We service instruments on coastal buoys and build our own field equipment.
We need a crewed, sea-going solar hydrofoil trimaran that reaches the buoys without fuel.

1. Volume is one boat a year. Parts, materials and outside work may cost up to €150,000 a boat.
2. It carries a pilot and two technicians, 80 kg each. Each seat bears 800 N.
3. Propulsion is 20 kW from a 101 V battery, the voltage our test gear suits. The battery alone gives 25 minutes at full power.
4. The solar panels are rated at 4.5 kW or more.
5. It cruises on its foils at 9 m/s with the keels 0.5 m above flat water. It holds height, roll and pitch itself; the pilot steers and sets power.
6. It fits a berth and shed 9 m long, 6.5 m wide and 2.5 m high, with the foils down.
7. It comes apart for the road with hand tools, into sections no wider than 2.5 m.
8. It weighs at most 750 kg empty, the limit of our slipway hoist.
9. A technician of 800 N can stand anywhere on the deck.
10. It lives in salt water. Leaks must not reach the battery, and gas from a failing cell must not reach the crew.
11. One action stops propulsion at once, and the boat then settles under control.
12. The propeller drive comes off on the slipway with hand tools. Its wearing parts are catalogue items.
13. The maker is a boatyard with laminating, joinery, machining, sheet-metal, welding and electrical shops. It has suppliers for casting, forging, extrusion, moulding, printing, gears, coatings and electronics.

# The design

Axes: x to port, y aft, z up from the propeller's lowest point. All stresses are for 6061-T6, about 240 MPa proof, unless stated.

**What the boat must lift**

1. *Foil loads.* I size the foils for 3200 N on each front foil and 3400 N aft. The total of 9800 N lifts 1000 kg: the 750 kg limit, the crew's 240 kg and a little over. At 9 m/s the water's dynamic pressure is 41.5 kPa. The wings of 0.122 and 0.133 m² then need lift coefficients of 0.63 and 0.62, which is reasonable for cambered sections.

**Enough roof for 4.5 kW**

2. *A deck over all three hulls.* A 5 W cell takes 146 x 151 mm, so 4.5 kW needs 900 cells and 19.8 m². The tops of the hulls offer under 9 m². A flat deck of 5.48 x 5.27 m, with the foredecks and hatch lids, would hold 1097 cells. Its corners behind the outriggers could not bear a person, so there the deck ends at its outermost rib. That leaves 965 cells, or 4.8 kW.
3. *A light sandwich.* The deck has 1 mm birch plywood skins on 8 mm foam, over 6 mm plywood ribs. A 60 x 6 mm cap along each rib's lower edge keeps it from buckling sideways. The outriggers' foredecks are plain plywood, 320 mm between their ledges. At 4 mm, 800 N on a strip 200 mm wide would give 120 MPa, where plywood bears about 40. A 6 mm panel bonded on top makes 10 mm, and 19 MPa.

**Staying level**

4. *Two L-foils forward, one T-foil aft.* A single front foil under the centre hull has little leverage in roll. The L-foils lift about 3.9 m apart, so a 320 N change on each gives 1.25 kN·m. A person moving 0.5 m sideways makes only 0.4 kN·m.
5. *The whole front foil rakes.* A flap would need a hinge in a wing that is only 31 mm thick 150 mm out from the elbow and thinner beyond, and a linkage down a 38 mm strut. Raking the whole foil puts its bearings in a trunk inside the outrigger.
6. *Rake drive, -4 to +8 degrees.* A 4 N·m servo turns a 5 mm lead screw on a 300 mm lever: 4 x 377 x 0.9 = 1350 N·m. The need is estimated at up to 1100 N·m, still to be tested. The 1950 N·m peak puts 6.5 kN on the screw, rated at 11 kN, and on the rod end, rated at 17 kN. Two pivot pins and PTFE pads carry the L's sideways moment of about 2.2 kN·m into the trunk walls.
7. *Aluminium foils.* Carbon foils would need handed moulds for one pair a year, which the price aim does not support. I mill strut and wing from plate and weld them in mid-elbow. The highest stress is about 75 MPa, 300 mm out on the wing. The elbow swells to 54 mm because welding softens it: 32 MPa in flight and 97 at three times the load, against about 110 as welded.

**One leg that drives, steers and trims**

8. *Motor above, gears below.* A motor with a 204 mm flange would swell the 150 mm pod to 1.85 times its frontal area. It stands on the tiller instead, so its torque closes within the leg and does not pull at the helm. A 2:1 bevel pair gives 48 x 2 x 0.96 = 92 N·m at 2000 rpm, on taper roller bearings.
9. *Drive shaft.* The 17 mm shaft sees 90 MPa of shear at its 16.2 mm grooves at the 75 N·m peak, or 270 with a notch factor of 3. Annealed 316 yields in shear near 140. I use 17-4PH bought aged to H1150, which yields near 420.
10. *Steering, 20 degrees each way.* 110 N on the wheel's rim, 127 mm from its axis, through a pinion of 20 mm radius and a 180 mm tiller, gives 126 N·m amidships and 118 at full helm, before friction in helm and cable. Peak thrust of 2.4 kN loads the lower bush with 14.7 kN. At a friction of 0.1 that asks about 59 N·m, and about 97 with the side load of decision 11. The strut's lift acts about 11 mm ahead of the axis and adds some 33 N·m when steering back, so a hard turn then asks more than 110 N at the rim. A larger wheel or a lower bush with less friction has to bring this down.
11. *Side load.* I allow 3 kN of side lift on the strut in a hard turn, plus the thrust's side component at full helm. Together they push about 20 kN sideways at the lower bush, so a bolted web stiffens the steering frame. At peak thrust they would stress a 130 mm fork on the stock to an estimated 207 MPa, too near the proof stress. At 144 mm its prongs are 1.47 times as strong in bending: 141 MPa, or 211 at 1.5 times the load.
12. *Trim, 3 degrees each way.* Thrust asks 2.4 x 1.68 = 4.0 kN·m. A 20 kN actuator on 270 mm gives 5.4. With the rear wing's lift, the two 25 mm pivots share 17.6 kN, about 18 MPa on their bushes when running straight.

**Hulls that come apart**

13. *Sliding beams.* Folding arms would add loaded hinges at every hull. Two 140 x 3 mm tubes slide through sleeves and are held by twelve clamping collars. Front-foil lift, less the relief from the foil's inboard pull, puts about 3.1 kN·m into the front beam beside the centre hull. That is 70 MPa, which a locking hole under the beam would raise to about 210 at its edge. The holes therefore sit 60 degrees round the beam, between two collar screws, where bending stresses their edges half as much, about 105 MPa.
14. *Shells and bulkheads.* The hull sides are 1 mm carbon skins on 8 mm foam. Flat bulkheads are marine plywood, cheaper than moulded panels for one boat.

**Power, water and stopping**

15. *Battery.* Four 25.2 V, 3 kWh modules in series give 101 V and 12 kWh. They stand in a welded tub between watertight bulkheads, and a hose takes cell gas overboard.
16. *Cables and hoses.* The main power cables run to port and most signals to starboard. They pass the bay's two watertight bulkheads in glands, and those for the outriggers cross inside the rear beam. Motor cables and water hoses have slack for steering.
17. *Stop loop.* Button, lanyard or key opens the propulsion contactor at once. The foil drives keep 48 V for 10 s, so they can land the boat before their brakes close.

**Making one boat**

- Hull halves: carbon cloth and foam infused in female moulds. Splitting at the centre plane lets hands reach all of these deep, narrow shells, and one pair of moulds serves both outriggers.
- Bulkheads, ribs and decks: laser-cut flat, with long panels scarfed.
- Foils, rear strut, cradles and collars: milled from plate on both faces. The mid-elbow joint keeps each front-foil piece within 75 mm plate.
- Round parts: turned. The steering frame's cheeks and web, and sheet-metal covers: laser-cut.
- Computer box and trunk hoods: printed in PA12, with no tooling.
- Bought: motors, gears, bearings, seals, ball screws, actuator, helm, electronics, solar modules.

**Assembly and service**

1. Join the hull halves; bond in sleeves, bulkheads, trunks and steering well.
2. Fit the tray, electrics and controls.
3. Build pod and strut, lower in the drive shaft, raise the leg, then add tiller and motor.
4. Fit the centre deck, push the beams through, slide on the outriggers, tighten the collars and close the cable seals.
5. Raise the foils into their cradles and close the trunks.
6. Lower the battery through its 422 x 906 mm hatch, then lay the modules.

Four screws in the strut's shoe release the pod.

**Check against the brief**

- Price: not costed, so not shown; parts, materials and outside work have to be added up against the €150,000. Milled foils, plywood panels and catalogue drives serve it.
- Crew: three seats, 240 kg; 800 N per seat to be tested.
- Power and voltage: met, 20 kW and 101 V.
- Endurance: met by calculation. With a tenth lost and a tenth held back, 12 x 0.81 / 20 gives 29 minutes.
- Solar: met, 965 x 5 W = 4.8 kW rated.
- Flight: at 0.5 m the propeller has 0.5 m of water over it. Speed, steering effort and automatic control are to be tested.
- Size: met, 8.03 x 5.48 x 2.24 m with the leg at its trim limit.
- Road: met, widest section 1.85 m.
- Mass: the budget is 660 kg, but the pieces add up to an estimated 747. That is too near the limit for an estimate, and it leaves out cables, hoses, epoxy fillets and paint. The cables alone weigh more than the 3 kg that are left, so I count this as missed until weighed. Which pieces can be made lighter, to make room for these and save a reserve for the estimate's error, has still to be worked out.
- Standing anywhere: missed by calculation. There is no deck behind the outriggers, and the 10 mm foredecks reach 19 of about 40 MPa. But on the same 200 mm strip the sandwich's skins reach about 55 MPa between the side decks' ribs, 70 between centre hull and first rib, 74 across the centre hull's foredeck, and 89 with the load on the outer edge, up to 181 mm beyond the outrigger. It needs thicker skins or more support in all these places, which adds to the mass above, then a test with 800 N.
- Salt water, leaks and gas: provided for; sealing to be tested. The rear beam slides in its sleeve without a seal, so spray can creep past it, or run in through the beam's own cable holes. Where cables leave the sleeve for the battery's bay, a removable split seal closes each of the two openings round its five cables, and epoxy closes the gap between sleeve and bulkhead. Behind them stand the tub's gasket and a bilge pump.
- Stop: propulsion is cut at once; the landing is to be tested.
- Drive service: met for the four screws and the catalogue bearings and seals. The bevel pinion's shank has to be finished to order, which misses the target: would a finished spare in your store do?

Weak spots still open: the elbow weld has little in hand at triple load; its fatigue life must be worked out, and the elbow thickened if that is short. The drive shaft's grooves have almost no fatigue margin if peak torque is used continually, so the motor controller must limit its duration. The propeller shaft can corrode in crevices, so its zinc must be kept up, at an interval yet to be set. The front beam's locking holes need regular inspection for cracks, since a break at speed could hurt the crew. Inspection is not enough: their fatigue life has to be calculated, and a thicker tube chosen if it does not last.

To the buyer: the model that follows still lacks the reserve of weight and a deck that is strong enough everywhere. Both, and the other open points above, must be settled before it is released for building. Only the pinion can wait for your answer.

design.py (build123d, millimetres) builds the pieces and their assembly, and ends with product, the parts list, where each made piece names the folder of its shop programs. Part 1 of 5:

FILE: design.py
"""Sea-going solar hydrofoil trimaran: two raking L-foils forward, a steered and trimmed T-foil with the propeller aft.

x runs to port, y aft from the front edge of the deck, z up from the lowest point that the propeller sweeps.
"""
import math
from functools import cache

from build123d import *


# ---- Hulls: a carbon sandwich, infused with epoxy in a female mould for each half.
HULL_SKIN, HULL_CORE = 1, 8
HULL_WALL = 2 * HULL_SKIN + HULL_CORE
LAYERS = {"skin": (0, HULL_SKIN), "core": (HULL_SKIN, HULL_CORE), "lining": (HULL_SKIN + HULL_CORE, HULL_SKIN)}  # depth under the outside, thickness
# inwale: y of its front end. rows: y, half breadth at the sheer, height of the keel, height of the bilge, flare of the side in degrees
HULL = dict(sheer=2195, stern=5265, inwale=-2400, rows=[
    (-2900, -36, 1421, 45, 0.8), (-2735, 2, 1420, 60, 0.9), (-2000, 145, 1417, 250, 2.8), (-1000, 275, 1416, 440, 3.9), (-300, 329, 1416, 490, 4),
    (400, 355, 1417, 490, 4), (1500, 365, 1422, 450, 4), (3400, 350, 1436, 400, 4), (3900, 345, 1441, 390, 4), (5400, 325, 1456, 350, 4)])
OUTRIGGER = dict(sheer=2191, stern=3810, inwale=-1200, rows=[
    (-1600, -38, 1630, 35, 1.1), (-1450, 2, 1628, 45, 1.2), (-1000, 101, 1621, 130, 2.8), (-500, 161, 1612, 200, 3.8), (-100, 185, 1606, 230, 4),
    (400, 201, 1600, 260, 4), (1200, 207, 1597, 280, 4), (2400, 206, 1612, 270, 4), (3400, 199, 1642, 240, 4), (3900, 194, 1662, 220, 4)])
OUTRIGGER_X = 2370
DEADRISE, FOREFOOT = 30, 12  # rise of the bottom toward the bilge; least width of the bilge at the stem
BOND, FRAME_FIT = 0.15, 0.06  # glue line; the same where the square edge of a frame comes closest to a shell
SEAM = 0.08  # root gap of a weld
THIN_PLY, PLY, STOUT_PLY = 6, 9, 12

# ---- Deck
DECK_HALF, DECK_SLIT = 2740, (910, 930)
DECK_TAIL, OUTER_ROWS = (1880, 3840), 4  # x and y from which the side deck is cut away behind the outrigger; the rows of modules in its outer column
DECK_SKIN, DECK_CORE = 1, 8
DECK_T = 4  # the plain plywood deck of an outrigger
DECK_Z = HULL["sheer"] + 2 * DECK_SKIN + DECK_CORE
COCKPIT_HALF, COCKPIT_Y = 275, (320, 2360)
CELL, CELL_GAP, CELL_CORNER, MODULE_T = (146, 151), 5, 11, 2
COLUMNS = [(305, 4), (945, 6), (1848, 6)]  # inboard edge, cells
ROWS = [(15, 5), (832, 6), (1770, 6), (2735, 5), (3505, 5), (4335, 6)]  # front edge, cells
HATCH_ROWS = (1, 3)  # here the outer column parts round a hatch
FOREDECK_MODULES = [((3, 4), -25), ((2, 4), -683), ((2, 4), -1330)]
OUTRIGGER_MODULE = ((2, 3), -255)
HATCHES = {"battery": ((3, 6), [0], 3115), "equipment": ((3, 3), [0], 4020), "motor": ((3, 4), [0], 4795),
           "foil": ((2, 4), [OUTRIGGER_X, -OUTRIGGER_X], 1320), "tracker": ((2, 3), [OUTRIGGER_X, -OUTRIGGER_X], 3165)}  # cells, x, y
FRAME_OVER, LID_OVER, OPENING_OVER = {3: (122, 140), 2: (94, 140)}, (48, 60), (-16, 0)  # beyond the lid's module
FRAME_T, LID_T, OPENING_R = 15, 9, 20
GASKET, REBATE = (10, 3), (12, 2)  # width, height: the lid lands on its frame and squeezes the foam by a third
LID_SCREW_EDGE, LID_SCREW_PITCH = 19, 320  # from the opening, outside the gasket; at most
FRAME_HOLLOW = (27, 8, 4)  # a groove under each hatch frame: from the opening, from the outside, from the top
OUTRIGGER_HATCHES, FRAME_PLAY = ("foil", "tracker"), 1  # their frames stand on the outrigger's own deck and rise through the side deck
RIB_X, RIB_T, RIB_PLAY = (895, 960, 1400, 1850), 6, 0.5
RIB_DEPTH, RIB_BOSS, RIB_TAIL = 175, 235, (160, 30)  # between the beams, round the rear one, and at the knee and tip of the tail: a rib bears a person anywhere
RIB_CHORD, RIB_HOLE, RIB_HOLE_Y = 25, 105, range(290, 3450, 150)  # wood above the holes, where the deck is the flange
RIB_TAIL_HOLES = [(3870, 110), (4020, 90), (4160, 70), (4290, 60), (4410, 50)]  # y, diameter
RIB_CAP, RIB_FAIR = (60, THIN_PLY), 1000  # the flange that keeps a rib's lower edge from buckling sideways; the radius of that edge's bends
DECK_SCREWS = [(x, y) for y in (860, 1735, 2790, 3483) for x in (100, -100)]  # side deck to outrigger, clear of the modules
DECK_BATTEN, TAPPING_PLATE = (250, 30), (50, 8)  # let into the side deck's core; side and thickness of the plate under the outrigger's deck
STRING_X, STRING_Z = (600, 1600, 2000, 2650), 2172  # a string cable under each column of modules
HULL_STRING_X, OUTRIGGER_STRING_X = -250, 150  # the strings of foredecks and hatches run inside, beside the openings

# ---- Crossbeams
BEAM_D, BEAM_WALL, BEAM_L, BEAM_Y, BEAM_Z = 140, 3, 5460, (70, 3655), 2088
SLEEVE_D, SLEEVE_WALL = 146, 2  # bonded through the shells, they keep the hulls tight; the beams slide in them and bear in the collars
BEAM_PORT_X, BEAM_PORT_D, LEAD_HOLE = 120, 40, 14  # cables cross inside the beams
CROSSINGS = [(8, -6, 8), (5, 6, 8), (8, 0, -9), (5, 9, -10)]  # the cables in each rear port, beside a string: diameter, x and z from its middle
COLLAR_W, COLLAR_TOP, COLLAR_DROP, COLLAR_R = 216, 102, 12, 55
COLLAR_T, COLLAR_H, COLLAR_HUB, COLLAR_BORE, COLLAR_PCD, COLLAR_LOCK = 8, 26, 158, BEAM_D + 0.3, 180, 18
COLLAR_LUGS, COLLAR_LUG_R, COLLAR_SLIT, COLLAR_CLAMP = 30, 6, (6, 2), 92  # across both lugs, their root; slits between them and under the hub's upper half; height of the screw
BREAK = 0.3  # of edges that a hand meets
PAD_T = 25

# ---- Frames, by the y of their after face
HULL_FRAMES = {"stem": -2100, "bow": -1500, "foot": -600, "dash": 152.1, "rib 1": 815, "bar 1": 1050, "rib 2": 1465, "bar 2": 1690, "rib 3": 2120,
               "cockpit": COCKPIT_Y[1] + STOUT_PLY, "rib 4": 2655, "rib 5": 3200, "beam": 3737.1, "trim": 4385, "well front": 4740, "well rear": 5029, "transom": HULL["stern"]}
OUTRIGGER_FRAMES = {"stem": -1100, "bow": -600, "ring 0": -10, "front beam": 152.1, "trunk front": 790, "trunk rear": 1192, "drive": 1800, "ring 1": 2390, "ring 2": 2920,
                    "rear beam": 3581.9, "transom": OUTRIGGER["stern"]}
FRAME_WEB, BATTERY_WEB, BAR_DEPTH = 36, 47, 50
INWALE_W = 22  # a ledge for the deck's glue
SOLE_Z, SOLE_T, SOLE_HALF, SOLE_NOTCH = 1560, 9, 175, (80, 150)
DUCT_X, DUCT_Z, DUCT_D = 70, 1510, 50  # limber holes under the sole; cables run in the starboard one
WAY_X, WAY_Z, WAY_D = 240, 1900, 110  # cable ways aft: power to port, signals to starboard
# The bay of the battery and the electrics is watertight: each cable and hose passes its two bulkheads in a gland. x, z, thread
GLANDS = {
    "cockpit": {"steering": (266, 1666, 20), "stop loop": (-35, DUCT_Z, 16), "display": (-70, DUCT_Z, 16), "string": (-105, DUCT_Z, 16), "bilge hose": (30, 1650, 20), "bilge pump": (90, 1500, 16)},
    "trim": {"phase 1": (210, 1885, 20), "phase 2": (246, 1885, 20), "phase 3": (282, 1885, 20), "trim power": (70, 1940, 16), "trim signals": (35, 1940, 16), "reader": (70, 1885, 16),
             "cooling pump": (0, 1885, 16), "water in": (5, 1975, 20), "water out": (-282, 1885, 20), "cockpit hose": (-246, 1850, 20), "bay hose": (-170, 1850, 20),
             "breather": (-75, 2070, 20), "resolver": (-210, 1950, 16), "bond": (-246, 1950, 16), "string": (HULL_STRING_X, STRING_Z, 16)}}
GLAND_SIZES = {16: (20, 6.2), 20: (24, 12.2)}  # across flats, bore of the seal
DROP_X, DROP_Y = 135, 215  # where the dashboard's cables pass the sole
OUTRIGGER_WAY_Z = 2088
DASH_Y, DASH_BOTTOM, HELM_Z, HELM_PCD, WHEEL_D = 330, 1870, 1960, 100, 280
DASH_HOLES = {"Display": (0, 2135), "Stop button": (-230, 2120), "Lanyard switch": (-230, 2030), "Main switch": (-230, 1940), "Throttle": (230, 2030)}
SEAT_Y, SEAT_W, SEAT_T, SEAT_PAN, SEAT_BACK, SEAT_R, SEAT_LEAN, SEAT_H = (560, 1200, 1870), 330, 2, 270, 290, 60, 70, 40
SEAT_CHEEK_X = 95

# ---- Battery and electrics
RAIL, RAIL_X, RAIL_TOP, CLEAT = (12, 30), 150, 1590, (50, 35)
BOX, BOX_T, BOX_Y, BOX_LIP = (350, 880, 230), 1.5, HATCHES["battery"][2], 25
BOX_SCREW_Y, BOX_LID_OVER, BOX_GASKET = (-330, 0, 330), 6, (10, 2.4)  # the lid's open corners lie beyond the tub's ends; the gasket is squeezed by a good third
VENT, VENT_X, VENT_Z, VENT_HOSE = (40, 58, 32, 50), 60, 1995, 38  # thread, flange, tail, length; the battery's outlet; the valves in the hull's sides, under the deck
ISOLATOR_AT, ISOLATOR_SHAFT = (225, 1800), 8  # its handle is in the cockpit, beside the third seat
BATTERY, BATTERY_PITCH, BATTERY_SCREW_Y = (270, 200, 170), 210, 70
JUNCTION = (24, 120, 32)
TRAY_HALF, TRAY_Y = 220, (3745, 4355)
TRAY_PORT = (-28, 4245, 70)  # x, y, diameter
FLANGE_T, FLANGE_W, SOCKET_H = 4, 16, 14
COMPUTER, COMPUTER_WALL, COMPUTER_AT = (110, 140, 75), 3, (-120, 3880)  # under the gland: 18 for the mated Micro-Fit plug and 31 for its wires
BOARD, BOARD_HOLES, BOARD_Z = (70, 100, 1.6), (60, 90), 9
UNITS = {  # width, length, height, sockets; what carries it, and where on that panel
    "Main fuse": ((70, 130, 60), 2, "cockpit", ISOLATOR_AT), "Isolator handle": ((56, 56, 16), 0, "cockpit", ISOLATOR_AT),
    "Contactor": ((90, 200, 75), 8, "cockpit", (65, 2040)),
    "Battery manager": ((100, 150, 40), 7, "cockpit", (-45, 1960)), "Inertial unit": ((50, 60, 30), 1, "cockpit", (-45, 2120)),
    "Centre tracker": ((130, 280, 70), 5, "cockpit", (-175, 2010)), "Cockpit pump": ((60, 80, 60), 2, "cockpit", (30, 1520)),
    "Motor controller": ((170, 280, 90), 11, "tray", (110, 4175)), "Converter": ((150, 190, 65), 6, "tray", (110, 3890)),
    "Backup battery": ((100, 150, 95), 6, "tray", (-130, 4220)), "Signal hub": ((50, 320, 35), 13, "tray", (-20, 3970)),
    "Cooling pump": ((80, 130, 70), 3, "trim", (-72, 1930)), "Bilge pump": ((60, 80, 60), 2, "trim", (TRAY_PORT[0], 1530)),
    "Servo drive": ((120, 220, 55), 7, "outrigger drive", (0, 1880)), "Outrigger tracker": ((200, 230, 70), 5, "outrigger rear beam", (0, 1880)),
    "Outrigger pump": ((60, 80, 60), 3, "outrigger trunk rear", (0, 1680))}
ON_FRONT_FACE = ("Isolator handle", "Cockpit pump", "Bilge pump", "Servo drive", "Outrigger tracker")

PIVOT_Y, PIVOT_Z, RAKE, RAKE_RANGE = 880, 1697, 4, (-4, 8)
THICKEST, FOIL_THICKEST = 0.3, 0.45  # share of the chord: rear leg, front foils. All sections are stacked on the first
FOIL_V = 100  # the stacking line lies so far aft of the pivot
ELBOW_T = 54  # strut and wing swell toward the weld, whose heat softens the plate
FOIL_STRUT = [(-100, 235, 42), (-165, 235, 42), (-1200, 185, 38), (-1385, 176, ELBOW_T)]
ELBOW_R, ELBOW_ANGLE, CAMBER = 85, 80, 0.3  # the two meet in the middle of the elbow, in a full double-V weld with 5356 filler, dressed flush; its bevels are not drawn
FOIL_WING = [(0, 170, ELBOW_T), (150, 161, 31), (300, 152, 24), (600, 126, 15), (800, 94, 10), (900, 58, 7), (960, 16, 4)]  # span, chord, thickness
FOIL_EDGE = 1  # trailing edge
HEAD_T, HEAD_V, HEAD_W, RUN_OUT = 44, (28, 208), (-40, 185), (300, 76)  # the square head, and the section into which the blade flares under it
KEEL_SLOT = (878, 1160, 48)  # it also lets a key reach the pivot pins' set screws
# cradle, trunk and actuator
CRADLE_T, CRADLE_V, CRADLE_W, LEVER, EAR_R, FORK_GAP = 30, (-35, 236), (-40, 200), 300, 24, 16.2
CRADLE_PLAY = 0.1  # a side, round the milled head
CRADLE_SCREWS = [(8, 50), (8, 115), (8, 180), (222, -20), (222, 60), (222, 180)]
SLIDE_PADS, SLIDE_PAD_D, SLIDE_PAD_T, SLIDE_PAD_SEAT = [(FOIL_V, 168), (FOIL_V, -10)], 50, 6, 4
FOIL_SCREWS = [(x, v) for x in (11, -11) for v in (150, 185)]
SHOULDER, FOIL_ANODE = (80, 59), (24, 8, 6)  # run and fall of the foil's shoulder; diameter, height and stud of the anode on it
PIVOT_D, PIVOT_END, TRUNK_GAP, WALL_T, TRUNK_TOP = 30, 56, 64.2, 20, 1922
TRUNK_BOLT_Z, BAR_SCREW_Z, KNEE = (1650, 1715, 1800, 1870), (1750, 1780, 1905), (55, 1638)  # bolts through the walls; screws through the bulkheads; width and foot of a knee
WALL_POCKETS, WALL_POCKET_DEPTH = [((850, 1825), (60, 150)), ((1115, 1710), (70, 140))], 12  # middle and size, near the ends where the walls bend least
PIVOT_BUSH, TRUNNION_BUSH = (30, 34, 26, 42, 2, 1.2), (12, 14, 15, 20, 1, 0.8)  # bore, outside, length, flange, its thickness, lead-in
PIVOT_CAP_D, PIVOT_CAP_T, PIVOT_CAP_PCD = 72, 10, 56
PIVOT_MAGNET = (20, 5)  # the angle sensor reads it through the cap
BUFFER_Z = (1855, 1818)  # the cradle meets them 1 degree beyond its range
LIMIT_Z, LIMIT_RAKE = 1810, (RAKE_RANGE[1] + 0.5, RAKE_RANGE[0] - 0.5)  # the switches, port and starboard, sense the cradle's rear edge; their depth in the wall trims the point
TRUNK_GASKET, TRUNK_LID_T = (1, 0.85), 3  # free and squeezed: NBR-bound aramid fibre sheet
HOOD_W, HOOD_Y, HOOD_TOP, HOOD_WALL, HOOD_FLANGE = 76, (820, 958), 2028, 3, 18  # the room round the lever
HOOD_SPIGOT, HOOD_BEAD, HOOD_PORT, HOOD_PORT_RISE = (42, 12), (43.4, 15), 36, 7  # the bellows' seat, and the bead behind which its cuff is clipped; the side ports for the lever's pin and clip
TRUNK_SCREW_X, TRUNK_SCREW_Y = 46, (809, 889, 969, 1040)
BELLOWS, BELLOWS_CLIP = (38, 62, 5, 2), (7, 0.6)  # root, crest, folds, wall; the band of a clip
LIMBER_D, OUTLET = 24, (-125, 1985)  # the pockets beside a trunk drain to the pump, whose hose runs aft at this x and z and out through the transom
ACTUATOR_L = 236  # lever pin to trunnions; the actuator's z runs forward from the trunnions
BLOCK, BLOCK_Z, SCREW_SHOULDER, TRUNNION_PILOT = 62, (-38, 12), -12, 3.5
THRUST_BEARING, BALL_SCREW, SCREW_LEAD = (12, 32, 15.9), (16, 160), 5
NUT_Z, NUT_PCD, TUBE_L, TUBE_FLANGE, TUBE_D = 58, 38, 144, 14, 32
BELL_L, BELL_PCD, SERVO_FLANGE, SERVO_PCD, SERVO_PILOT, SERVO_SOCKETS = 61, 70, 80, 90, 70, (-100, -168)
BELL_SPOT = (12, 30)  # spot faces at the key holes: diameter, and height over the clamp screws' seats
SERVO_COUPLING, SERVO_COUPLING_Z = (40, 35, (19, 10), 4), 19.5  # diameter, length, bores, clamp screw
POST_FOOT, POST_W, POST_SCREW = (84, 20), 36, 29

# ---- Rear leg, about the steering axis: v aft, z as in the boat
STEER_Y, STEER_RANGE, TRIM_Z, TRIM_RANGE, POD_Z = 4875, 20, 1880, 3, 200
STRUT = [(345, 200, 40), (1435, 280, 56)]
MILLED_EDGE = 2
REAR_WING = [(0, 135, 28), (40, 135, 27.5), (150, 127, 20.5), (300, 112, 14.5), (500, 80, 9.5), (620, 48, 5.5), (680, 18, 2.5)]
WING_NOSE, WING_CHIN = 0.3, 0.2  # as in a Clark Y: the nose's height as a share of the thickness; the share of the chord at which the flat face starts
WING_V, WING_SEAT = -12, (90, 25.5)  # leading edge; width and height of the seat
WING_SCREWS, WING_DOWELS = [(x, v) for x in (11, -11) for v in (22, 46)], [(22, 34), (-22, 34)]
TANG, TANG_R, TANG_BOLTS = (46, 96, 100), 10.5, [(v, z) for v in (31, -31) for z in (1462, 1518)]
STRUT_POCKETS = [((24, 66), (440, 880), 10), ((24, 66), (900, 1330), 14), ((-50, -24), (700, 1330), 10), ((92, 120), (900, 1330), 7)]  # v, z, depth in each half
SHAFT_D, SHAFT_PLAY, SHAFT_Z, SHAFT_SLEEVE = 17, 0.05, (370, 1982), (27, 90)
STEADY, STEADY_Z = (SHAFT_D, 26, 5), (900, 1440)  # 6803-2RS at the thirds: the first whirling speed is 6700 rpm
CIRCLIP, CIRCLIP_GROOVE = (16.2, 20.4, 1), 1.1  # DIN 471: groove, outside, thickness; width of the groove
TUNNEL_D, LINER, LINER_Z = 32, (31.75, 1.2), (330, 1600)
WATER_V, WATER_D, WATER_Z, HOSE_V = 80, 8, 420, 76
NECK_Z, NECK_TOP, NECK, NECK_SPIGOT, NECK_SCREWS, NECK_SEAT = 264, 325, (250, 78), (65, 4), [(18, 50), (-18, 50), (0, 105)], 26
SHOE_SCREWS, SHOE_SEAT = [(x, v) for x in (28, -28) for v in (-20, 25)], 11  # beside the strut: with these four out, the pod comes off
STRUT_SCREWS = [(x, v) for x in (8, -8) for v in (-34, 34, 58)]
POD_D, POD_V, POD_TAIL_D, POD_BORE, POD_FLAT = 150, (-85, 75, 188), 68, 118, 64
NOSE_L, NOSE_SPIGOT, NOSE_RING_V, OIL_PLUG_V, LEVEL_PLUG_Z = 105, 35, -58, -38, 308
NOSE_PCD, NOSE_GRIP, NOSE_NOTCH = 134, 16, 17  # four axial M6 clamp the nose on its shoulder with 24 kN, against 3.1 kN of thrust and gear force
KEEPER, KEEPER_PCD = (66, 34, 1), 56  # the ring that keeps the propeller's seals in
STOCK_SEAL, BREATHER_Z = (SHAFT_D, 35, 7), 1830  # two seals, back to back, close the tunnel's top; it breathes through a hose from the dry bay
POD_ANODE, POD_ANODE_AT = (38, 10, 8), (POD_D / 2 - 3, 45)  # diameter, height, stud; x and v of its seats
BEVEL_MODULE, BEVEL_TEETH, BEVEL_FACE = 4, (14, 28), 20
PINION_BACK, WHEEL_BACK, WHEEL_FACE = 62, 50, 10
PINION_CUPS, PINION_THREAD, PINION_STUB = (77, 87), 110, (124, 168)  # above the pod's axis: backs of the cups, end of the thread, keyed end
PINION_BEARING, TAPER_BEARING, TAPER_V = (25, 47, 15), (30, 55, 17), (-67, 100)  # ISO 355: 32005, 32006
TIGHT, SNUG = 0.03, 0.01  # interference of outer rings and the stop pin in aluminium; of inner rings and dowels
SHIM = 0.5  # behind each cup of the propeller shaft, chosen at assembly: they set backlash and end play
ROLLERS, ROLLER_LEAN, ROLLER_TAPER = 19, 14, 2
ROLLER_SETS = {PINION_BEARING: (11.5, 5.2, 65.17, 74.43), TAPER_BEARING: (13, 5.9, 76.84, 87.45)}  # cup's width, roller, apex of the cones, reach of a roller from it
PROP_D, PROP_PITCH, PROP_HUB, PROP_V, BLADES = 400, 400, (64, 68), 194, 3
BLADE = [(24, 48, 12), (60, 76, 10.5), (100, 94, 8.5), (140, 96, 6.5), (170, 78, 4.8), (190, 48, 3.4), (PROP_D / 2, 18, 2.6)]  # radius, chord, thickness
BLADE_CAMBER, BLADE_FILLET = 0.25, 6.5  # as a share of the thickness; at the hub
STOCK_Z, STOCK_D, FORK_D, FORK_L, STOCK_BORE = 1440, 80, 144, 140, TUNNEL_D
STOCK_FILLET = 10  # from the fork into the shank, where the leg bends the stock most
FOOT_BUSH_ROOM = 0.3  # in the bore, which closes as the bush is pressed in and as it swells in the sea
STOCK_BEARING, STOCK_PCD = (70, 110, 20), 50
PLATE_W, PLATE_V, PLATE_T, FOOT_Z, HEAD_Z = 200, (-70, 100), 30, 1595, 1865
CHEEK_T, CHEEK_SCREW_V = 15, (-50, 30, 65)
WEB_T, WEB_SCREW_X, WEB_SCREW_Z = 6, (-64, -32, 32, 64), range(1635, 1850, 50)  # the web across the frame's back takes the leg's side load
RETAINER_D, RETAINER_T, RETAINER_PCD = 138, 5, 124
TILLER_Z, TILLER_T, TILLER_R, TILLER_ARM = 1909, 15, 104, 180
STOP_R, STOP_D, STOP_SEAT = 85, 16, 26
PILLAR_H, PILLAR_PCD, MOTOR_PLATE_T, MOTOR_PILOT = 105, 180, 10, 110
MOTOR_COUPLING, MOTOR_COUPLING_Z = (65, 90, (SHAFT_D, 24), 8), SHAFT_Z[1] - 42
READER_V, READER_SCREW_X, STEERING_RING = 81, 14, (127, 10)
TRIM_BUSH = (25, 28, 21.5, 35, 1.5, 1)  # ISO 3547: 18 MPa running straight and 37 in a turn, of the 140 that it bears
TRIM_SCREW = (TRIM_BUSH[0], 40, 20, 27)  # shoulder and thread, with their lengths
PIVOT_PLATE, PIVOT_PLATE_SCREWS = (150, 128, 20), [(v, z) for v in (60, -60) for z in (0, -55, -92)]  # about the trim pivot; it reaches down past the floor, which braces it
TRIM_LEVER, TRIM_PIN_V, TRIM_L, TRIM_PIN_D = 270, -165, 275, 16
TRIM_STROKE = 30  # the actuator's ends are the trim's stops: they come before the leg meets the hull
FORK_BASE, FORK_T, FORK_REACH, FORK_LUGS, FORK_BOLT_X, FORK_SCREW_Z = 25, 48, 50, (40.4, 72), 72, 13
BACKING = (300, 80, 20)
WELL_TOP, WELL_SILL, WELL_HOLE, SCUPPER = 1903, 1810, (164, 224), (36, 30)  # the sill is the floor of the splash well, which drains through the scuppers
HELM_RACK = (20, 31, 45, 130)  # radius of the helm's pinion, its depth behind the dashboard, the rack's slope down to port, and half its tube
CONDUIT, CONDUIT_BEND = GLANDS["cockpit"]["steering"][:2], 200  # x and z of the steering cable along the port side, and its least radius
SWIVEL_REACH, GUIDE_L = 16, 300  # the cable's end: its ball behind the trim bulkhead, and the tube that guides its rod
KEYS = {"pinion": (5, 5, 40), "sleeve": (5, 5, 40), "coupling": (5, 5, 40), "motor": (8, 7, 36), "wheel": (8, 7, 36), "propeller": (6, 6, 56)}  # DIN 6885 A

# ---- Worked out
SIDES = (1, -1)
SKIN_Z, CORE_Z = (HULL["sheer"], DECK_Z - DECK_SKIN), HULL["sheer"] + DECK_SKIN
WELL_X = PLATE_W / 2 + CHEEK_T + TRIM_BUSH[4] + 0.1
MOTOR_Z = TILLER_Z + TILLER_T + PILLAR_H + MOTOR_PLATE_T
LEVER_Y, LEVER_Z = PIVOT_Y + LEVER * math.sin(math.radians(RAKE)), PIVOT_Z + LEVER * math.cos(math.radians(RAKE))
TRUNNION_Y = LEVER_Y + ACTUATOR_L
LIMIT_Y = [round(PIVOT_Y + CRADLE_V[1] / math.cos(a) + (LIMIT_Z - PIVOT_Z) * math.tan(a), 1) for a in map(math.radians, LIMIT_RAKE)]
TRUNK_LID_Z = TRUNK_TOP + TRUNK_GASKET[1] + TRUNK_LID_T  # its top
BELLOWS_L = TRUNNION_Y - NUT_Z - TUBE_FLANGE - HOOD_Y[1] - HOOD_WALL
SERVO_Z = BLOCK_Z[0] - BELL_L
WING_Z = POD_Z - POD_FLAT - WING_SEAT[1]
KEY_AT = {"pinion": sum(PINION_STUB) / 2, "sleeve": SHAFT_Z[0] + 22, "coupling": SHAFT_Z[1] - 22, "motor": -29, "wheel": -(WHEEL_BACK + WHEEL_FACE) / 2, "propeller": PROP_V + 32}
TRUNK_ENDS = (OUTRIGGER_FRAMES["trunk front"], OUTRIGGER_FRAMES["trunk rear"] - STOUT_PLY)
WELL_WALL_X = WELL_X + PIVOT_PLATE[2]
CIRCLIP_Z = [z + rise for z in STEADY_Z for rise in (-CIRCLIP[2], STEADY[2])]
PITCH = {3: 0.5, 4: 0.7, 5: 0.8, 6: 1, 8: 1.25, 10: 1.5, 12: 1.75, 16: 2, 20: 2.5}
E_CLIPS = {12: (9, 18.6, 1.1), 16: (12, 23.4, 1.3)}  # DIN 6799, by the pin: groove, outside, thickness
UP = (Align.CENTER, Align.CENTER, Align.MIN)
DOWN = (Align.CENTER, Align.CENTER, Align.MAX)
X, Y, Z = Vector(1, 0, 0), Vector(0, 1, 0), Vector(0, 0, 1)


# ======== Features that many pieces share

def facing(point, way, x_dir=None):
    """A place whose z points that way."""
    return Plane(origin=point, z_dir=way, x_dir=x_dir or (Y if abs(Vector(way).X) > 0.5 else X)).location


def circle_of(pcd, count, start=0):
    return [(pcd / 2 * math.cos(a), pcd / 2 * math.sin(a)) for a in (math.radians(start + 360 * k / count) for k in range(count))]


def corners(across, along):
    return [(s * across / 2, t * along / 2) for s in SIDES for t in SIDES]


def drilled(places, d, depth):
    with Locations(*places):
        Cylinder(d / 2, depth, align=DOWN, mode=Mode.SUBTRACT)


def tapped(places, d, depth):
    """Blind threads, with the tap drill's run-out under them."""
    drilled(places, d, depth)
    drilled(places, round(d - PITCH[d], 1), depth + 2 * PITCH[d])


def countersunk(places, d, depth):
    """For ISO 10642 heads."""
    drilled(places, {5: 5.5, 6: 6.6, 8: 9}[d], depth)
    with Locations(*places), Locations((0, 0, 2)):
        Cone(d / 2, 1.12 * d + 2, 0.62 * d + 2, align=DOWN, mode=Mode.SUBTRACT)


def turned(outside, inside=(), start=0, edge=0.5):
    """A stepped round about z. outside, inside: (diameter, z where it ends), from start upward. Its outer corners get a lead-in."""
    def stairs(steps):
        ends = [start, *(z for _, z in steps)]
        return [Vector(d / 2, z) for (d, _), a, b in zip(steps, ends, ends[1:]) for z in (a, b)]
    ring, points = stairs(outside) + stairs(inside or [(0, outside[-1][1])])[::-1], []
    for a, b, c in zip(ring[-1:] + ring, ring, ring[1:] + ring[:1]):
        broken = edge and b.X > 0 and (b - a).cross(c - b).Z > 0
        points += [b + (a - b).normalized() * edge, b + (c - b).normalized() * edge] if broken else [b]
    with BuildPart() as part:
        with BuildSketch(Plane.XZ):
            Polygon(*points, align=None)
        revolve(axis=Axis.Z)
    return part.part


def mirrored(piece):
    with BuildPart() as part:
        mirror(piece, about=Plane.YZ)
    return part.part


def faired(rows, at):
    """The values of a table between its rows, on a curve that never overshoots them."""
    rates = [[(v - u) / (b[0] - a[0]) for u, v in zip(a, b)] for a, b in zip(rows, rows[1:])]
    slopes = [rates[0], *([2 * p * q / (p + q) if p * q > 0 else 0 for p, q in zip(a, b)] for a, b in zip(rates, rates[1:])), rates[-1]]
    k = max(0, min(len(rows) - 2, sum(row[0] <= at for row in rows) - 1))
    h = rows[k + 1][0] - rows[k][0]
    t = (at - rows[k][0]) / h
    return [(1 + 2 * t) * (1 - t) ** 2 * a + t * (1 - t) ** 2 * h * p + t * t * (3 - 2 * t) * b + t * t * (t - 1) * h * q
            for a, b, p, q in zip(rows[k], rows[k + 1], slopes[k], slopes[k + 1])][1:]


def key_floor(name, shaft_d):
    return shaft_d / 2 - KEYS[name][1] / 2 - 0.5


def keyseat(name, shaft_d):
    """In a shaft along z, on its +x side."""
    with BuildSketch(Plane.YZ.offset(key_floor(name, shaft_d))) as seat:
        with Locations((0, KEY_AT[name])):
            SlotOverall(KEYS[name][2], KEYS[name][0], rotation=90)
    extrude(seat.sketch, amount=shaft_d, mode=Mode.SUBTRACT)


def keyway(name, shaft_d, start=-200):
    """Through a hub about z, on its +x side."""
    wide, high, _ = KEYS[name]
    with Locations((0, 0, start)):
        Box(key_floor(name, shaft_d) + high + 0.3, wide, 400, align=(Align.MIN, Align.CENTER, Align.MIN), mode=Mode.SUBTRACT)


# ======== Hulls

def girth(hull, sizes, inset=0.0, over=0.0):
    """Half a section in (x, z), inset from the skin: keel, corner and top of the bilge's parabola, and the sheer."""
    half, keel, bilge, flare = sizes
    b, c, d = (Vector(half - math.tan(math.radians(flare)) * (hull["sheer"] - z), z) for z in (keel + DEADRISE, keel + bilge, hull["sheer"] + over))
    a = Vector(min(0, b.X - FOREFOOT) - 3, keel)
    bottom, side = (Vector(-way.Y, way.X).normalized() for way in (b - a, c - b))
    return a + bottom * inset, b + (bottom + side) * (inset / (1 + bottom.dot(side))), c + side * inset, d + X * (inset / side.X)


def stations(hull):
    first, count = hull["rows"][0][0], 30
    return [first + (hull["stern"] + 60 - first) * (k / count) ** 1.5 for k in range(count + 1)]


def girth_at(hull, y, inset=0.0, over=0.0):
    return [Vector(p.X, y, p.Y) for p in girth(hull, faired(hull["rows"], y), inset, over)]


def side_x(hull, y, z=BEAM_Z):
    """Half breadth of the straight side."""
    half, _, _, flare = faired(hull["rows"], y)
    return half - math.tan(math.radians(flare)) * (hull["sheer"] - z)


def hull_vent_place(side):
    x = side_x(HULL, BOX_Y, VENT_Z)
    way = Vector(side, x - side_x(HULL, BOX_Y + 1, VENT_Z), x - side_x(HULL, BOX_Y, VENT_Z + 1))
    return facing((side * x, BOX_Y, VENT_Z), way, Z.cross(way))


def bottom_z(hull, x, y):
    """Height of the glue line inside the bottom."""
    a, b, c, _ = girth_at(hull, y, HULL_WALL + BOND)
    p, q = a.X - 2 * b.X + c.X, b.X - a.X
    t = (math.sqrt(q * q + p * (x - a.X)) - q) / p
    return a.Z * (1 - t) ** 2 + 2 * b.Z * t * (1 - t) + c.Z * t * t


def inside_x(hull, y, z):
    """Half breadth of a square edge that is bonded to the skin at that height."""
    a, b, c, d = girth_at(hull, y, HULL_WALL + FRAME_FIT)
    if z > c.Z:
        return c.X + (d.X - c.X) * (z - c.Z) / (d.Z - c.Z)
    p, q = a.Z - 2 * b.Z + c.Z, b.Z - a.Z
    t = (math.sqrt(q * q + p * (z - a.Z)) - q) / p
    return a.X * (1 - t) ** 2 + 2 * b.X * t * (1 - t) + c.X * t * t


def waterline(hull, z, front, rear):
    count = math.ceil((rear - front) / 150)
    return [(inside_x(hull, y, z), y) for y in (front + (rear - front) * k / count for k in range(count + 1))]


def keel_opening(hull):
    """y of its middle, width, length and corner radius: for the rear leg, or for a front foil."""
    front, rear, wide = KEEL_SLOT
    return (STEER_Y + 10, *WELL_HOLE, 15) if hull is HULL else ((front + rear) / 2, wide, rear - front, 10)


def port_layer(hull, layer):
    """One layer of a shell's port half, with holes for the sleeves and its half of the opening in the keel."""
    depth, thick = LAYERS[layer]
    opening_y, *opening = keel_opening(hull)
    sections = []
    for y in stations(hull):
        out, inn = (girth_at(hull, y, inset) for inset in (depth, depth + thick))
        sections.append(Wire([Edge.make_bezier(*out[:3]), Edge.make_line(out[2], out[3]), Edge.make_line(out[3], inn[3]),
                              Edge.make_line(inn[3], inn[2]), Edge.make_bezier(*inn[2::-1]), Edge.make_line(inn[0], out[0])]))
    with BuildPart() as shell:
        add(Solid.make_loft(sections))
        split(bisect_by=Plane.YZ)
        split(bisect_by=Plane.XZ.offset(-hull["stern"]))
        with BuildSketch(Plane.YZ):
            with Locations(*[(y, BEAM_Z) for y in BEAM_Y]):
                Circle(SLEEVE_D / 2 + BOND)
        extrude(amount=DECK_SLIT[0], mode=Mode.SUBTRACT)
        with BuildSketch():
            with Locations((0, opening_y)):
                RectangleRounded(*opening)
        extrude(amount=PIVOT_Z, mode=Mode.SUBTRACT)
    return shell.part


@cache
def make_hull_port_layer(layer):
    with BuildPart() as shell:
        add(port_layer(HULL, layer))
        drilled([hull_vent_place(1) * Pos(0, 0, HULL_WALL)], VENT[0] + 1, 3 * HULL_WALL)
    return shell.part


def make_hull_starboard_layer(layer):
    return mirrored(make_hull_port_layer(layer))


@cache
def make_outrigger_port_layer(layer):
    return port_layer(OUTRIGGER, layer)


def make_outrigger_starboard_layer(layer):
    return mirrored(make_outrigger_port_layer(layer))


def frame_outline(hull, y, thick, inset=FRAME_FIT):
    """The inside of a hull, as wide as both faces of a frame allow."""
    both = list(zip(*(faired(hull["rows"], face) for face in ((y - thick,) if y < 0 else (y - thick, y)))))
    a, b, c, d = girth(hull, (min(both[0]), *map(max, both[1:])), HULL_WALL + inset)
    with BuildSketch() as outline:
        with BuildLine():
            Bezier(a, b, c)
            Polyline(c, d, (a.X, d.Y), a)
        make_face()
        split(bisect_by=Plane.YZ)
        mirror(about=Plane.YZ)
    return outline.sketch


def cut_rounds(d, *spots):
    if spots:
        with Locations(*spots):
            Circle(d / 2, mode=Mode.SUBTRACT)


def cut_window(wide, low, high, corner):
    with Locations((0, (low + high) / 2)):
        RectangleRounded(wide, high - low, corner, mode=Mode.SUBTRACT)


def flange_holes(size):
    return corners(size[0] - 20, size[1] + FLANGE_W)


def pilots_on(panel, units=UNITS):
    return [(x + u, y + v) for size, _, on, (x, y) in map(UNITS.get, units) if on == panel for u, v in flange_holes(size)]


def make_inwale(hull):
    """A shelf along the port sheer; turned over, it is the starboard one."""
    outer = waterline(hull, hull["sheer"] - PLY, hull["inwale"], hull["stern"] - PLY)
    inner = [(x - INWALE_W, y) for x, y in outer]
    with BuildPart() as inwale:
        with BuildSketch():
            with BuildLine():
                Spline(*outer)
                Line(outer[-1], inner[-1])
                Spline(*inner[::-1])
                Line(inner[0], outer[0])
            make_face()
        extrude(amount=PLY, dir=Z)
    return inwale.part


def cut_inwale_notches(hull, y, thick):
    """In each frame but the transom."""
    if y < hull["stern"]:
        z = hull["sheer"] - PLY
        root = min(inside_x(hull, face, z) for face in (y - thick, y)) - INWALE_W - FRAME_FIT
        with Locations(*[(s * (root + INWALE_W), hull["sheer"]) for s in SIDES]):
            Rectangle(2 * INWALE_W, 2 * PLY, mode=Mode.SUBTRACT)


def hull_frame_t(name):
    return STOUT_PLY if name in GLANDS else THIN_PLY if name in ("stem", "bow") else PLY


def make_hull_frame(name):
    """A bulkhead or ring frame of the centre hull, flat: its y is the boat's z."""
    y, thick, sheer = HULL_FRAMES[name], hull_frame_t(name), HULL["sheer"]
    head = {"rib": sheer, "bar": sheer - BAR_DEPTH, "dash": BEAM_Z - 120}.get(name.split()[0])
    with BuildPart() as frame:
        with BuildSketch():
            add(frame_outline(HULL, y, thick))
            cut_inwale_notches(HULL, y, thick)
            if HULL_FRAMES["foot"] < y <= HULL_FRAMES["beam"] and name not in GLANDS:
                cut_rounds(DUCT_D, *[(s * DUCT_X, DUCT_Z) for s in SIDES])
                if y > DASH_Y:
                    cut_rounds(12, CONDUIT)
            if name in ("dash", "beam"):
                cut_rounds(BEAM_PORT_D, *[(s * BEAM_PORT_X, BEAM_Z) for s in SIDES])
            if name in ("foot", "dash", "beam"):
                cut_rounds(LEAD_HOLE, (HULL_STRING_X, STRING_Z))
            for x, z, thread in GLANDS.get(name, {}).values():
                cut_rounds(thread + 0.4, (x, z))
            if name == "cockpit":
                cut_rounds(ISOLATOR_SHAFT + 4, ISOLATOR_AT)
            if name == "beam":
                cut_rounds(WAY_D, *[(s * WAY_X, WAY_Z) for s in SIDES])
                cut_window(260, 1650, 1930, 60)
                with Locations(*[(s * RAIL_X, RAIL_TOP - RAIL[1] / 2) for s in SIDES]):  # mortises of the floor rails
                    Rectangle(RAIL[0] + 2 * BOND, RAIL[1] + 2 * BOND, mode=Mode.SUBTRACT)
            if name == "trim":
                cut_rounds(13, *[(s * FORK_BOLT_X, TRIM_Z + TRIM_LEVER) for s in SIDES])
                cut_rounds(16.4, (TILLER_EYE.X, TILLER_EYE.Z))
            if name == "well front":
                split(bisect_by=Plane.ZX.offset(WELL_SILL - THIN_PLY), keep=Keep.BOTTOM)
        extrude(amount=thick)
        for spot in pilots_on(name):  # blind, so that the bulkhead stays tight
            drilled([(*spot, thick) if spot in pilots_on(name, ON_FRONT_FACE) else facing((*spot, 0), -Z)], 3, thick - 2)
        if head:  # the opening for the crew or the battery
            with BuildSketch() as opening:
                add(frame_outline(HULL, y, thick, FRAME_WEB if y < COCKPIT_Y[1] else BATTERY_WEB))
                with Locations((0, (SOLE_Z + head) / 2)):
                    Rectangle(DECK_SLIT[0], head - SOLE_Z, mode=Mode.INTERSECT)
                if head < sheer:
                    fillet(opening.vertices().group_by(Axis.Y)[-1], 50)
                else:  # knees carry the deck to the cockpit's edge
                    for s in SIDES:
                        Polygon(*[(s * COCKPIT_HALF, sheer), (s * COCKPIT_HALF, sheer - 10), (s * (COCKPIT_HALF + 100), sheer - 70), (s * (COCKPIT_HALF + 100), sheer)][::s], align=None, mode=Mode.SUBTRACT)
            extrude(amount=thick, mode=Mode.SUBTRACT)
    return frame.part


def outrigger_frame_t(name):
    return STOUT_PLY if name.startswith("trunk") or pilots_on("outrigger " + name) else PLY if name in ("front beam", "transom") else THIN_PLY


def make_outrigger_frame(name):
    y, thick = OUTRIGGER_FRAMES[name], outrigger_frame_t(name)
    with BuildPart() as frame:
        with BuildSketch():
            add(frame_outline(OUTRIGGER, y, thick))
            cut_inwale_notches(OUTRIGGER, y, thick)
            cut_rounds(3, *pilots_on("outrigger " + name))
            if OUTRIGGER_FRAMES["bow"] < y < OUTRIGGER_FRAMES["rear beam"]:
                cut_rounds(LEAD_HOLE, (OUTRIGGER_STRING_X, STRING_Z))
            if name.startswith("trunk"):
                cut_rounds(8.4, *[(0, z) for z in BAR_SCREW_Z])
            if name == "trunk rear":
                cut_window(200, TRUNK_TOP, OUTRIGGER["sheer"] + 100, 30)
                limber = (TRUNK_GAP + LIMBER_D) / 2 + WALL_T
                cut_rounds(LIMBER_D, *[(s * limber, bottom_z(OUTRIGGER, limber, y)) for s in SIDES])
            if y > OUTRIGGER_FRAMES["trunk rear"]:
                cut_rounds(20.4 if name == "transom" else LEAD_HOLE, OUTLET)
            if name.startswith("ring"):
                wide = 210 if y > 0 else 150
                cut_window(wide, 1700, 2130, wide / 2 - 5)
            if name in ("drive", "rear beam"):
                cut_rounds(BEAM_PORT_D, (0, OUTRIGGER_WAY_Z))
        extrude(amount=thick)
    return frame.part


# ======== Beams

def pad_face(hull, y):
    return side_x(hull, y) + PAD_T


def sleeve_length(hull):
    return 2 * math.floor(min(pad_face(hull, y) for y in BEAM_Y) - 1)


def tube(d, wall, length, ports):
    """Along x. ports: x, diameter, and the side (aft 1) whose wall is drilled."""
    with BuildPart() as part:
        with BuildSketch(Plane.YZ):
            Circle(d / 2)
            Circle(d / 2 - wall, mode=Mode.SUBTRACT)
        extrude(amount=length / 2, both=True)
        for x, port, side in ports:
            drilled([facing((x, side * d / 2, 0), Y * side)], port, d / 4)
    return part.part


def collar_seats(y):
    """x of each collar's back on one beam, and the way it faces: centre hull, port and starboard outrigger."""
    return [(x + s * pad_face(hull, y), s) for hull, x in ((HULL, 0), (OUTRIGGER, OUTRIGGER_X), (OUTRIGGER, -OUTRIGGER_X)) for s in SIDES]


def beam_leads(y):
    return STRING_X if y == BEAM_Y[1] else STRING_X[1:2]


def make_beam(y):
    ports = [(BEAM_PORT_X, BEAM_PORT_D, 1), *[(x, LEAD_HOLE, 1) for x in beam_leads(y)], *[(OUTRIGGER_X, BEAM_PORT_D, -1)] * (y == BEAM_Y[1])]
    with BuildPart() as beam:
        add(tube(BEAM_D, BEAM_WALL, BEAM_L, [(s * x, d, side) for x, d, side in ports for s in SIDES]))
        chamfer([e for e in beam.edges().filter_by(GeomType.CIRCLE) if abs(e.radius - BEAM_D / 2) < 0.01], BREAK)
        drilled([facing((x, 0, 0), X * s, Y * s) * collar_lock_place() for x, s in collar_seats(y)], 8.2, 19)  # the collars' locking screws
    return beam.part


def make_beam_plug():
    with BuildPart() as plug:
        Cylinder(BEAM_D / 2 - BEAM_WALL - BOND, STOUT_PLY, align=UP)
    return plug.part


def make_hull_sleeve():
    return tube(SLEEVE_D, SLEEVE_WALL, sleeve_length(HULL), [(s * BEAM_PORT_X, BEAM_PORT_D, 1) for s in SIDES])


def make_outrigger_sleeve():
    return tube(SLEEVE_D, SLEEVE_WALL, sleeve_length(OUTRIGGER), [(0, BEAM_PORT_D, -1)])


def collar_outline():
    half = COLLAR_W / 2
    with BuildSketch() as outline:
        with BuildLine():
            Polyline((half, -COLLAR_DROP), (half, COLLAR_TOP), (-half, COLLAR_TOP), (-half, -COLLAR_DROP))
            CenterArc((0, -COLLAR_DROP), half, 180, 180)
        make_face()
        fillet(outline.vertices().group_by(Axis.Y)[-1], COLLAR_R)
    return outline.sketch


def collar_clamp_place():
    return facing((COLLAR_LUGS / 2, COLLAR_CLAMP, COLLAR_LOCK), X)


def collar_lock_place():
    """60 degrees round from the beam's underside, between two collar screws: there bending stresses the hole's edge half as much."""
    return Rot(0, 0, 60) * facing((0, -COLLAR_HUB / 2, COLLAR_LOCK), -Y)


def make_collar():
    """It holds a hull on a beam. The upper half of its hub is slit free of the flange, and a screw draws it shut; the locking screw stands in a hole of the beam."""
    gap, undercut = COLLAR_SLIT
    with BuildPart() as collar:
        extrude(collar_outline(), amount=COLLAR_T)
        with BuildSketch() as hub:
            Circle(COLLAR_HUB / 2)
            Rectangle(COLLAR_LUGS, COLLAR_TOP, align=(Align.CENTER, Align.MIN))
            fillet(hub.vertices().group_by(Axis.Y)[-2], COLLAR_LUG_R)
        extrude(amount=COLLAR_H)
        Hole(COLLAR_BORE / 2)
        chamfer([e for e in collar.edges().filter_by(GeomType.CIRCLE) if abs(e.radius - COLLAR_BORE / 2) < 0.01], 1)
        with Locations((0, 0, COLLAR_T)):
            Box(gap, COLLAR_TOP, COLLAR_H, align=(Align.CENTER, Align.MIN, Align.MIN), mode=Mode.SUBTRACT)
            Box(COLLAR_W, COLLAR_TOP, undercut, align=(Align.CENTER, Align.MIN, Align.MIN), mode=Mode.SUBTRACT)
        with Locations(*circle_of(COLLAR_PCD, 6)):
            Hole(4.5)
        drilled([collar_clamp_place()], 8, COLLAR_LUGS)
        drilled([collar_clamp_place()], 8.5, COLLAR_LUGS / 2)
        drilled([collar_lock_place()], 8, 12)
    return collar.part

def pad_back(y, side):
    taper = (side_x(HULL, y + 50) - side_x(HULL, y - 50)) / 100
    lean = math.tan(math.radians(faired(HULL["rows"], y)[3]))
    return Plane(origin=(0, 0, BOND - PAD_T), z_dir=(-side * taper, -lean, 1))


def make_pad(y, side):
    """The dark wedge that squares a hull's side to the beam. Its face lies on z = 0."""
    with BuildPart() as pad:
        extrude(collar_outline(), amount=-2 * PAD_T)
        split(bisect_by=pad_back(y, side))
        Hole(SLEEVE_D / 2 + BOND)
        with Locations(*circle_of(COLLAR_PCD, 6)):
            Hole(4)
    return pad.part


# ======== Decks, hatches and modules

def module_size(cells, over=(0, 0)):
    return [n * pitch + more for n, pitch, more in zip(cells, CELL, over)]


def sheer_line(hull, to):
    """The port edge of a deck in plan, from the stem aft."""
    stem = hull["rows"][1][0]
    return [(faired(hull["rows"], y)[0], y) for y in (stem + (to - stem) * (k / 16) ** 1.3 for k in range(17))]


def round_opening(name, beyond, mode=Mode.ADD):
    RectangleRounded(*(size + 2 * beyond for size in module_size(HATCHES[name][0], OPENING_OVER)), OPENING_R + beyond, mode=mode)


def round_frame(name, beyond=0, mode=Mode.ADD):
    cells = HATCHES[name][0]
    RectangleRounded(*(size + 2 * beyond for size in module_size(cells, FRAME_OVER[cells[0]])), 25 + beyond, mode=mode)


def cut_hatches(*names):
    for name in names:
        with Locations((0, HATCHES[name][2])):
            round_opening(name, 0, Mode.SUBTRACT)


def lead_holes(xs):
    return [(x, y + count * CELL[1] / 2) for x in xs for row, (y, count) in enumerate(ROWS if abs(x) < DECK_TAIL[0] else ROWS[:OUTER_ROWS])
            if abs(x) < OUTRIGGER_X or row in HATCH_ROWS]


def make_centre_deck(thick=DECK_SKIN):
    """A skin or the core. Edges and holes are sealed with epoxy filler."""
    edge, stern = sheer_line(HULL, 0), HULL["stern"]
    with BuildPart() as deck:
        with BuildSketch():
            with BuildLine():
                Spline(*edge)
                Polyline(edge[-1], (DECK_SLIT[0], 0), (DECK_SLIT[0], stern), (0, stern), (0, edge[0][1]), edge[0])
            make_face()
            mirror(about=Plane.YZ)
            with Locations((0, COCKPIT_Y[0] + COCKPIT_HALF)):
                Circle(COCKPIT_HALF, mode=Mode.SUBTRACT)
                Rectangle(2 * COCKPIT_HALF, COCKPIT_Y[1] - COCKPIT_Y[0] - COCKPIT_HALF, align=(Align.CENTER, Align.MIN), mode=Mode.SUBTRACT)
            cut_hatches("battery", "equipment", "motor")
            cut_rounds(LEAD_HOLE, *lead_holes([s * STRING_X[0] for s in SIDES]), *[(0, y) for _, y in FOREDECK_MODULES])
        extrude(amount=thick)
    return deck.part


def make_side_deck(thick=DECK_SKIN):
    """A skin or the core of the port one; turned over, it is the starboard one."""
    with BuildPart() as deck:
        with BuildSketch():
            with Locations((DECK_SLIT[1], 0)):
                Rectangle(DECK_HALF - DECK_SLIT[1], HULL["stern"], align=Align.MIN)
            with Locations(DECK_TAIL):
                Rectangle(DECK_HALF, HULL["stern"], align=Align.MIN, mode=Mode.SUBTRACT)
            for name in OUTRIGGER_HATCHES:
                with Locations((OUTRIGGER_X, HATCHES[name][2])):
                    round_frame(name, FRAME_PLAY, Mode.SUBTRACT)
            cut_rounds(14, *[(OUTRIGGER_X + x, y) for x, y in DECK_SCREWS])
            if thick == DECK_CORE:
                with Locations(*[(OUTRIGGER_X, y) for _, y in DECK_SCREWS[::2]]):
                    Rectangle(*(size + 1 for size in DECK_BATTEN), mode=Mode.SUBTRACT)
            cut_rounds(LEAD_HOLE, *lead_holes(STRING_X[1:]))
        extrude(amount=thick)
    return deck.part


@cache
def make_outrigger_deck():
    edge = sheer_line(OUTRIGGER, OUTRIGGER["stern"])
    with BuildPart() as deck:
        with BuildSketch():
            with BuildLine():
                Spline(*edge)
                Polyline(edge[-1], (0, edge[-1][1]), (0, edge[0][1]), edge[0])
            make_face()
            mirror(about=Plane.YZ)
            cut_hatches(*OUTRIGGER_HATCHES)
            cut_rounds(LEAD_HOLE, (0, OUTRIGGER_MODULE[1]))
            cut_rounds(7, *DECK_SCREWS)
        extrude(amount=DECK_T)
    return deck.part


def make_outrigger_foredeck():
    """Bonded on the outrigger's deck ahead of the side deck, so that it bears a person."""
    edge = sheer_line(OUTRIGGER, -FRAME_PLAY)
    with BuildPart() as deck:
        with BuildSketch():
            with BuildLine():
                Spline(*edge)
                Polyline(edge[-1], (0, edge[-1][1]), (0, edge[0][1]), edge[0])
            make_face()
            mirror(about=Plane.YZ)
            cut_rounds(LEAD_HOLE, (0, OUTRIGGER_MODULE[1]))
        extrude(amount=THIN_PLY)
    return deck.part


def make_deck_batten():
    """Bonded between the skins of a side deck, it takes the heads of two screws, flush with the upper skin."""
    with BuildPart() as batten:
        Box(*DECK_BATTEN, DECK_CORE, align=UP)
        countersunk([(x, 0, DECK_CORE + DECK_SKIN) for x, _ in DECK_SCREWS[:2]], 6, DECK_CORE + DECK_SKIN)
    return batten.part


def make_tapping_plate():
    side, thick = TAPPING_PLATE
    with BuildPart() as plate:
        with BuildSketch():
            RectangleRounded(side, side, thick)
            cut_rounds(6, (0, 0))
        extrude(amount=thick)
    return plate.part


def rib_edge():
    """The corners of a deck rib's lower edge, from the front aft."""
    top, (front, rear) = HULL["sheer"], BEAM_Y
    return [(front + 35, top - RIB_DEPTH), (rear - 900, top - RIB_DEPTH), (rear - 80, top - RIB_BOSS), (rear + 80, top - RIB_BOSS),
            (rear + 500, top - RIB_TAIL[0]), (HULL["stern"] - 15, top - RIB_TAIL[1])]


def make_deck_rib():
    """Bonded to its deck, it slides on the beams: hooked round the front one and threaded on the rear one. Flat: its x is the boat's y, its y the boat's z."""
    top, front, edge = HULL["sheer"], BEAM_Y[0], rib_edge()
    with BuildPart() as rib:
        with BuildSketch() as outline:
            Polygon((front - 30, top), (front - 30, top - 50), *edge, (edge[-1][0], top), align=None)
            fillet([v for v in outline.vertices() if edge[0][0] + 1 < v.X < edge[-1][0] - 1], RIB_FAIR)
            cut_rounds(BEAM_D + 2 * RIB_PLAY, *[(y, BEAM_Z - RIB_PLAY + BOND) for y in BEAM_Y])
            for y, d in [(y, RIB_HOLE) for y in RIB_HOLE_Y] + RIB_TAIL_HOLES:
                cut_rounds(d, (y, top - RIB_CHORD - d / 2))
        extrude(amount=RIB_T)
    return rib.part


def make_rib_cap():
    """A strip that is bonded along the lower edge of a deck rib, and lies in the same frame."""
    wide, thick = RIB_CAP
    with BuildPart() as cap:
        with BuildSketch():
            with BuildLine():
                FilletPolyline(*rib_edge(), radius=RIB_FAIR)
                offset(amount=thick, side=Side.RIGHT)
            make_face()
        extrude(amount=wide / 2, both=True)
    return cap.part


def lid_screws(name):
    wide, long = module_size(HATCHES[name][0], OPENING_OVER)
    count = math.ceil(long / LID_SCREW_PITCH)
    sides = [(s * (wide / 2 + LID_SCREW_EDGE), long * (k / count - 0.5)) for s in SIDES for k in range(count + 1)]
    return sides + [(0, s * (long / 2 + LID_SCREW_EDGE)) for s in SIDES if wide > LID_SCREW_PITCH]


def hatch_frame_t(name):
    return FRAME_T + (DECK_Z - HULL["sheer"]) * (name in OUTRIGGER_HATCHES)


def make_hatch_frame(name):
    thick = hatch_frame_t(name)
    with BuildPart() as frame:
        with BuildSketch():
            round_frame(name)
            round_opening(name, 0, Mode.SUBTRACT)
            cut_rounds(5, *lid_screws(name))
        extrude(amount=thick)
        with BuildSketch(Plane.XY.offset(thick)):
            round_opening(name, REBATE[0])
        extrude(amount=-REBATE[1], mode=Mode.SUBTRACT)
        with BuildSketch():
            round_frame(name, -FRAME_HOLLOW[1])
            RectangleRounded(*(size + 2 * FRAME_HOLLOW[0] for size in module_size(HATCHES[name][0], OPENING_OVER)), OPENING_R, mode=Mode.SUBTRACT)
        extrude(amount=thick - FRAME_HOLLOW[2], mode=Mode.SUBTRACT)
    return frame.part


def make_hatch_gasket(name):
    with BuildPart() as gasket:
        with BuildSketch():
            round_opening(name, (REBATE[0] + GASKET[0]) / 2)
            round_opening(name, (REBATE[0] - GASKET[0]) / 2, Mode.SUBTRACT)
        extrude(amount=GASKET[1])
    return gasket.part


def make_hatch_lid(name):
    with BuildPart() as lid:
        with BuildSketch():
            RectangleRounded(*module_size(HATCHES[name][0], LID_OVER), 25)
            cut_rounds(LEAD_HOLE, (0, 0))
        extrude(amount=LID_T)
        countersunk([(x, y, LID_T) for x, y in lid_screws(name)], 5, LID_T)
    return lid.part


def make_module(cells):
    """A flexible solar module: cells with clipped corners in a polymer sheet."""
    with BuildSketch() as cell:
        Rectangle(CELL[0] - CELL_GAP, CELL[1] - CELL_GAP)
        chamfer(cell.vertices(), CELL_CORNER)
    with BuildPart() as module:
        Box(*module_size(cells), MODULE_T / 2, align=UP)
        with BuildSketch():
            with GridLocations(*CELL, *cells):
                add(cell.sketch)
        extrude(amount=MODULE_T)
    return module.part


# ======== Cockpit and equipment bays

def make_sole():
    front, rear = HULL_FRAMES["foot"], COCKPIT_Y[1]
    with BuildPart() as sole:
        with BuildSketch():
            with Locations((0, (front + rear) / 2)):
                Rectangle(2 * SOLE_HALF, rear - front)
            cut_rounds(DUCT_D, (-DROP_X, DROP_Y))
            with Locations((UNITS["Cockpit pump"][3][0], rear)):
                RectangleRounded(SOLE_NOTCH[0], 2 * SOLE_NOTCH[1], OPENING_R, mode=Mode.SUBTRACT)
        extrude(amount=SOLE_T)
    return sole.part


def make_dashboard():
    with BuildPart() as dash:
        with BuildSketch():
            add(frame_outline(HULL, DASH_Y, PLY))
            split(bisect_by=Plane.ZX.offset(DASH_BOTTOM))
            cut_inwale_notches(HULL, DASH_Y, PLY)
            cut_rounds(22.3, *DASH_HOLES.values())  # IEC 60947-5-1 panel holes
            cut_rounds(40.4, (0, HELM_Z))
            cut_rounds(6.6, *[(x, HELM_Z + z) for x, z in circle_of(HELM_PCD, 4, 45)])
        extrude(amount=PLY)
    return dash.part
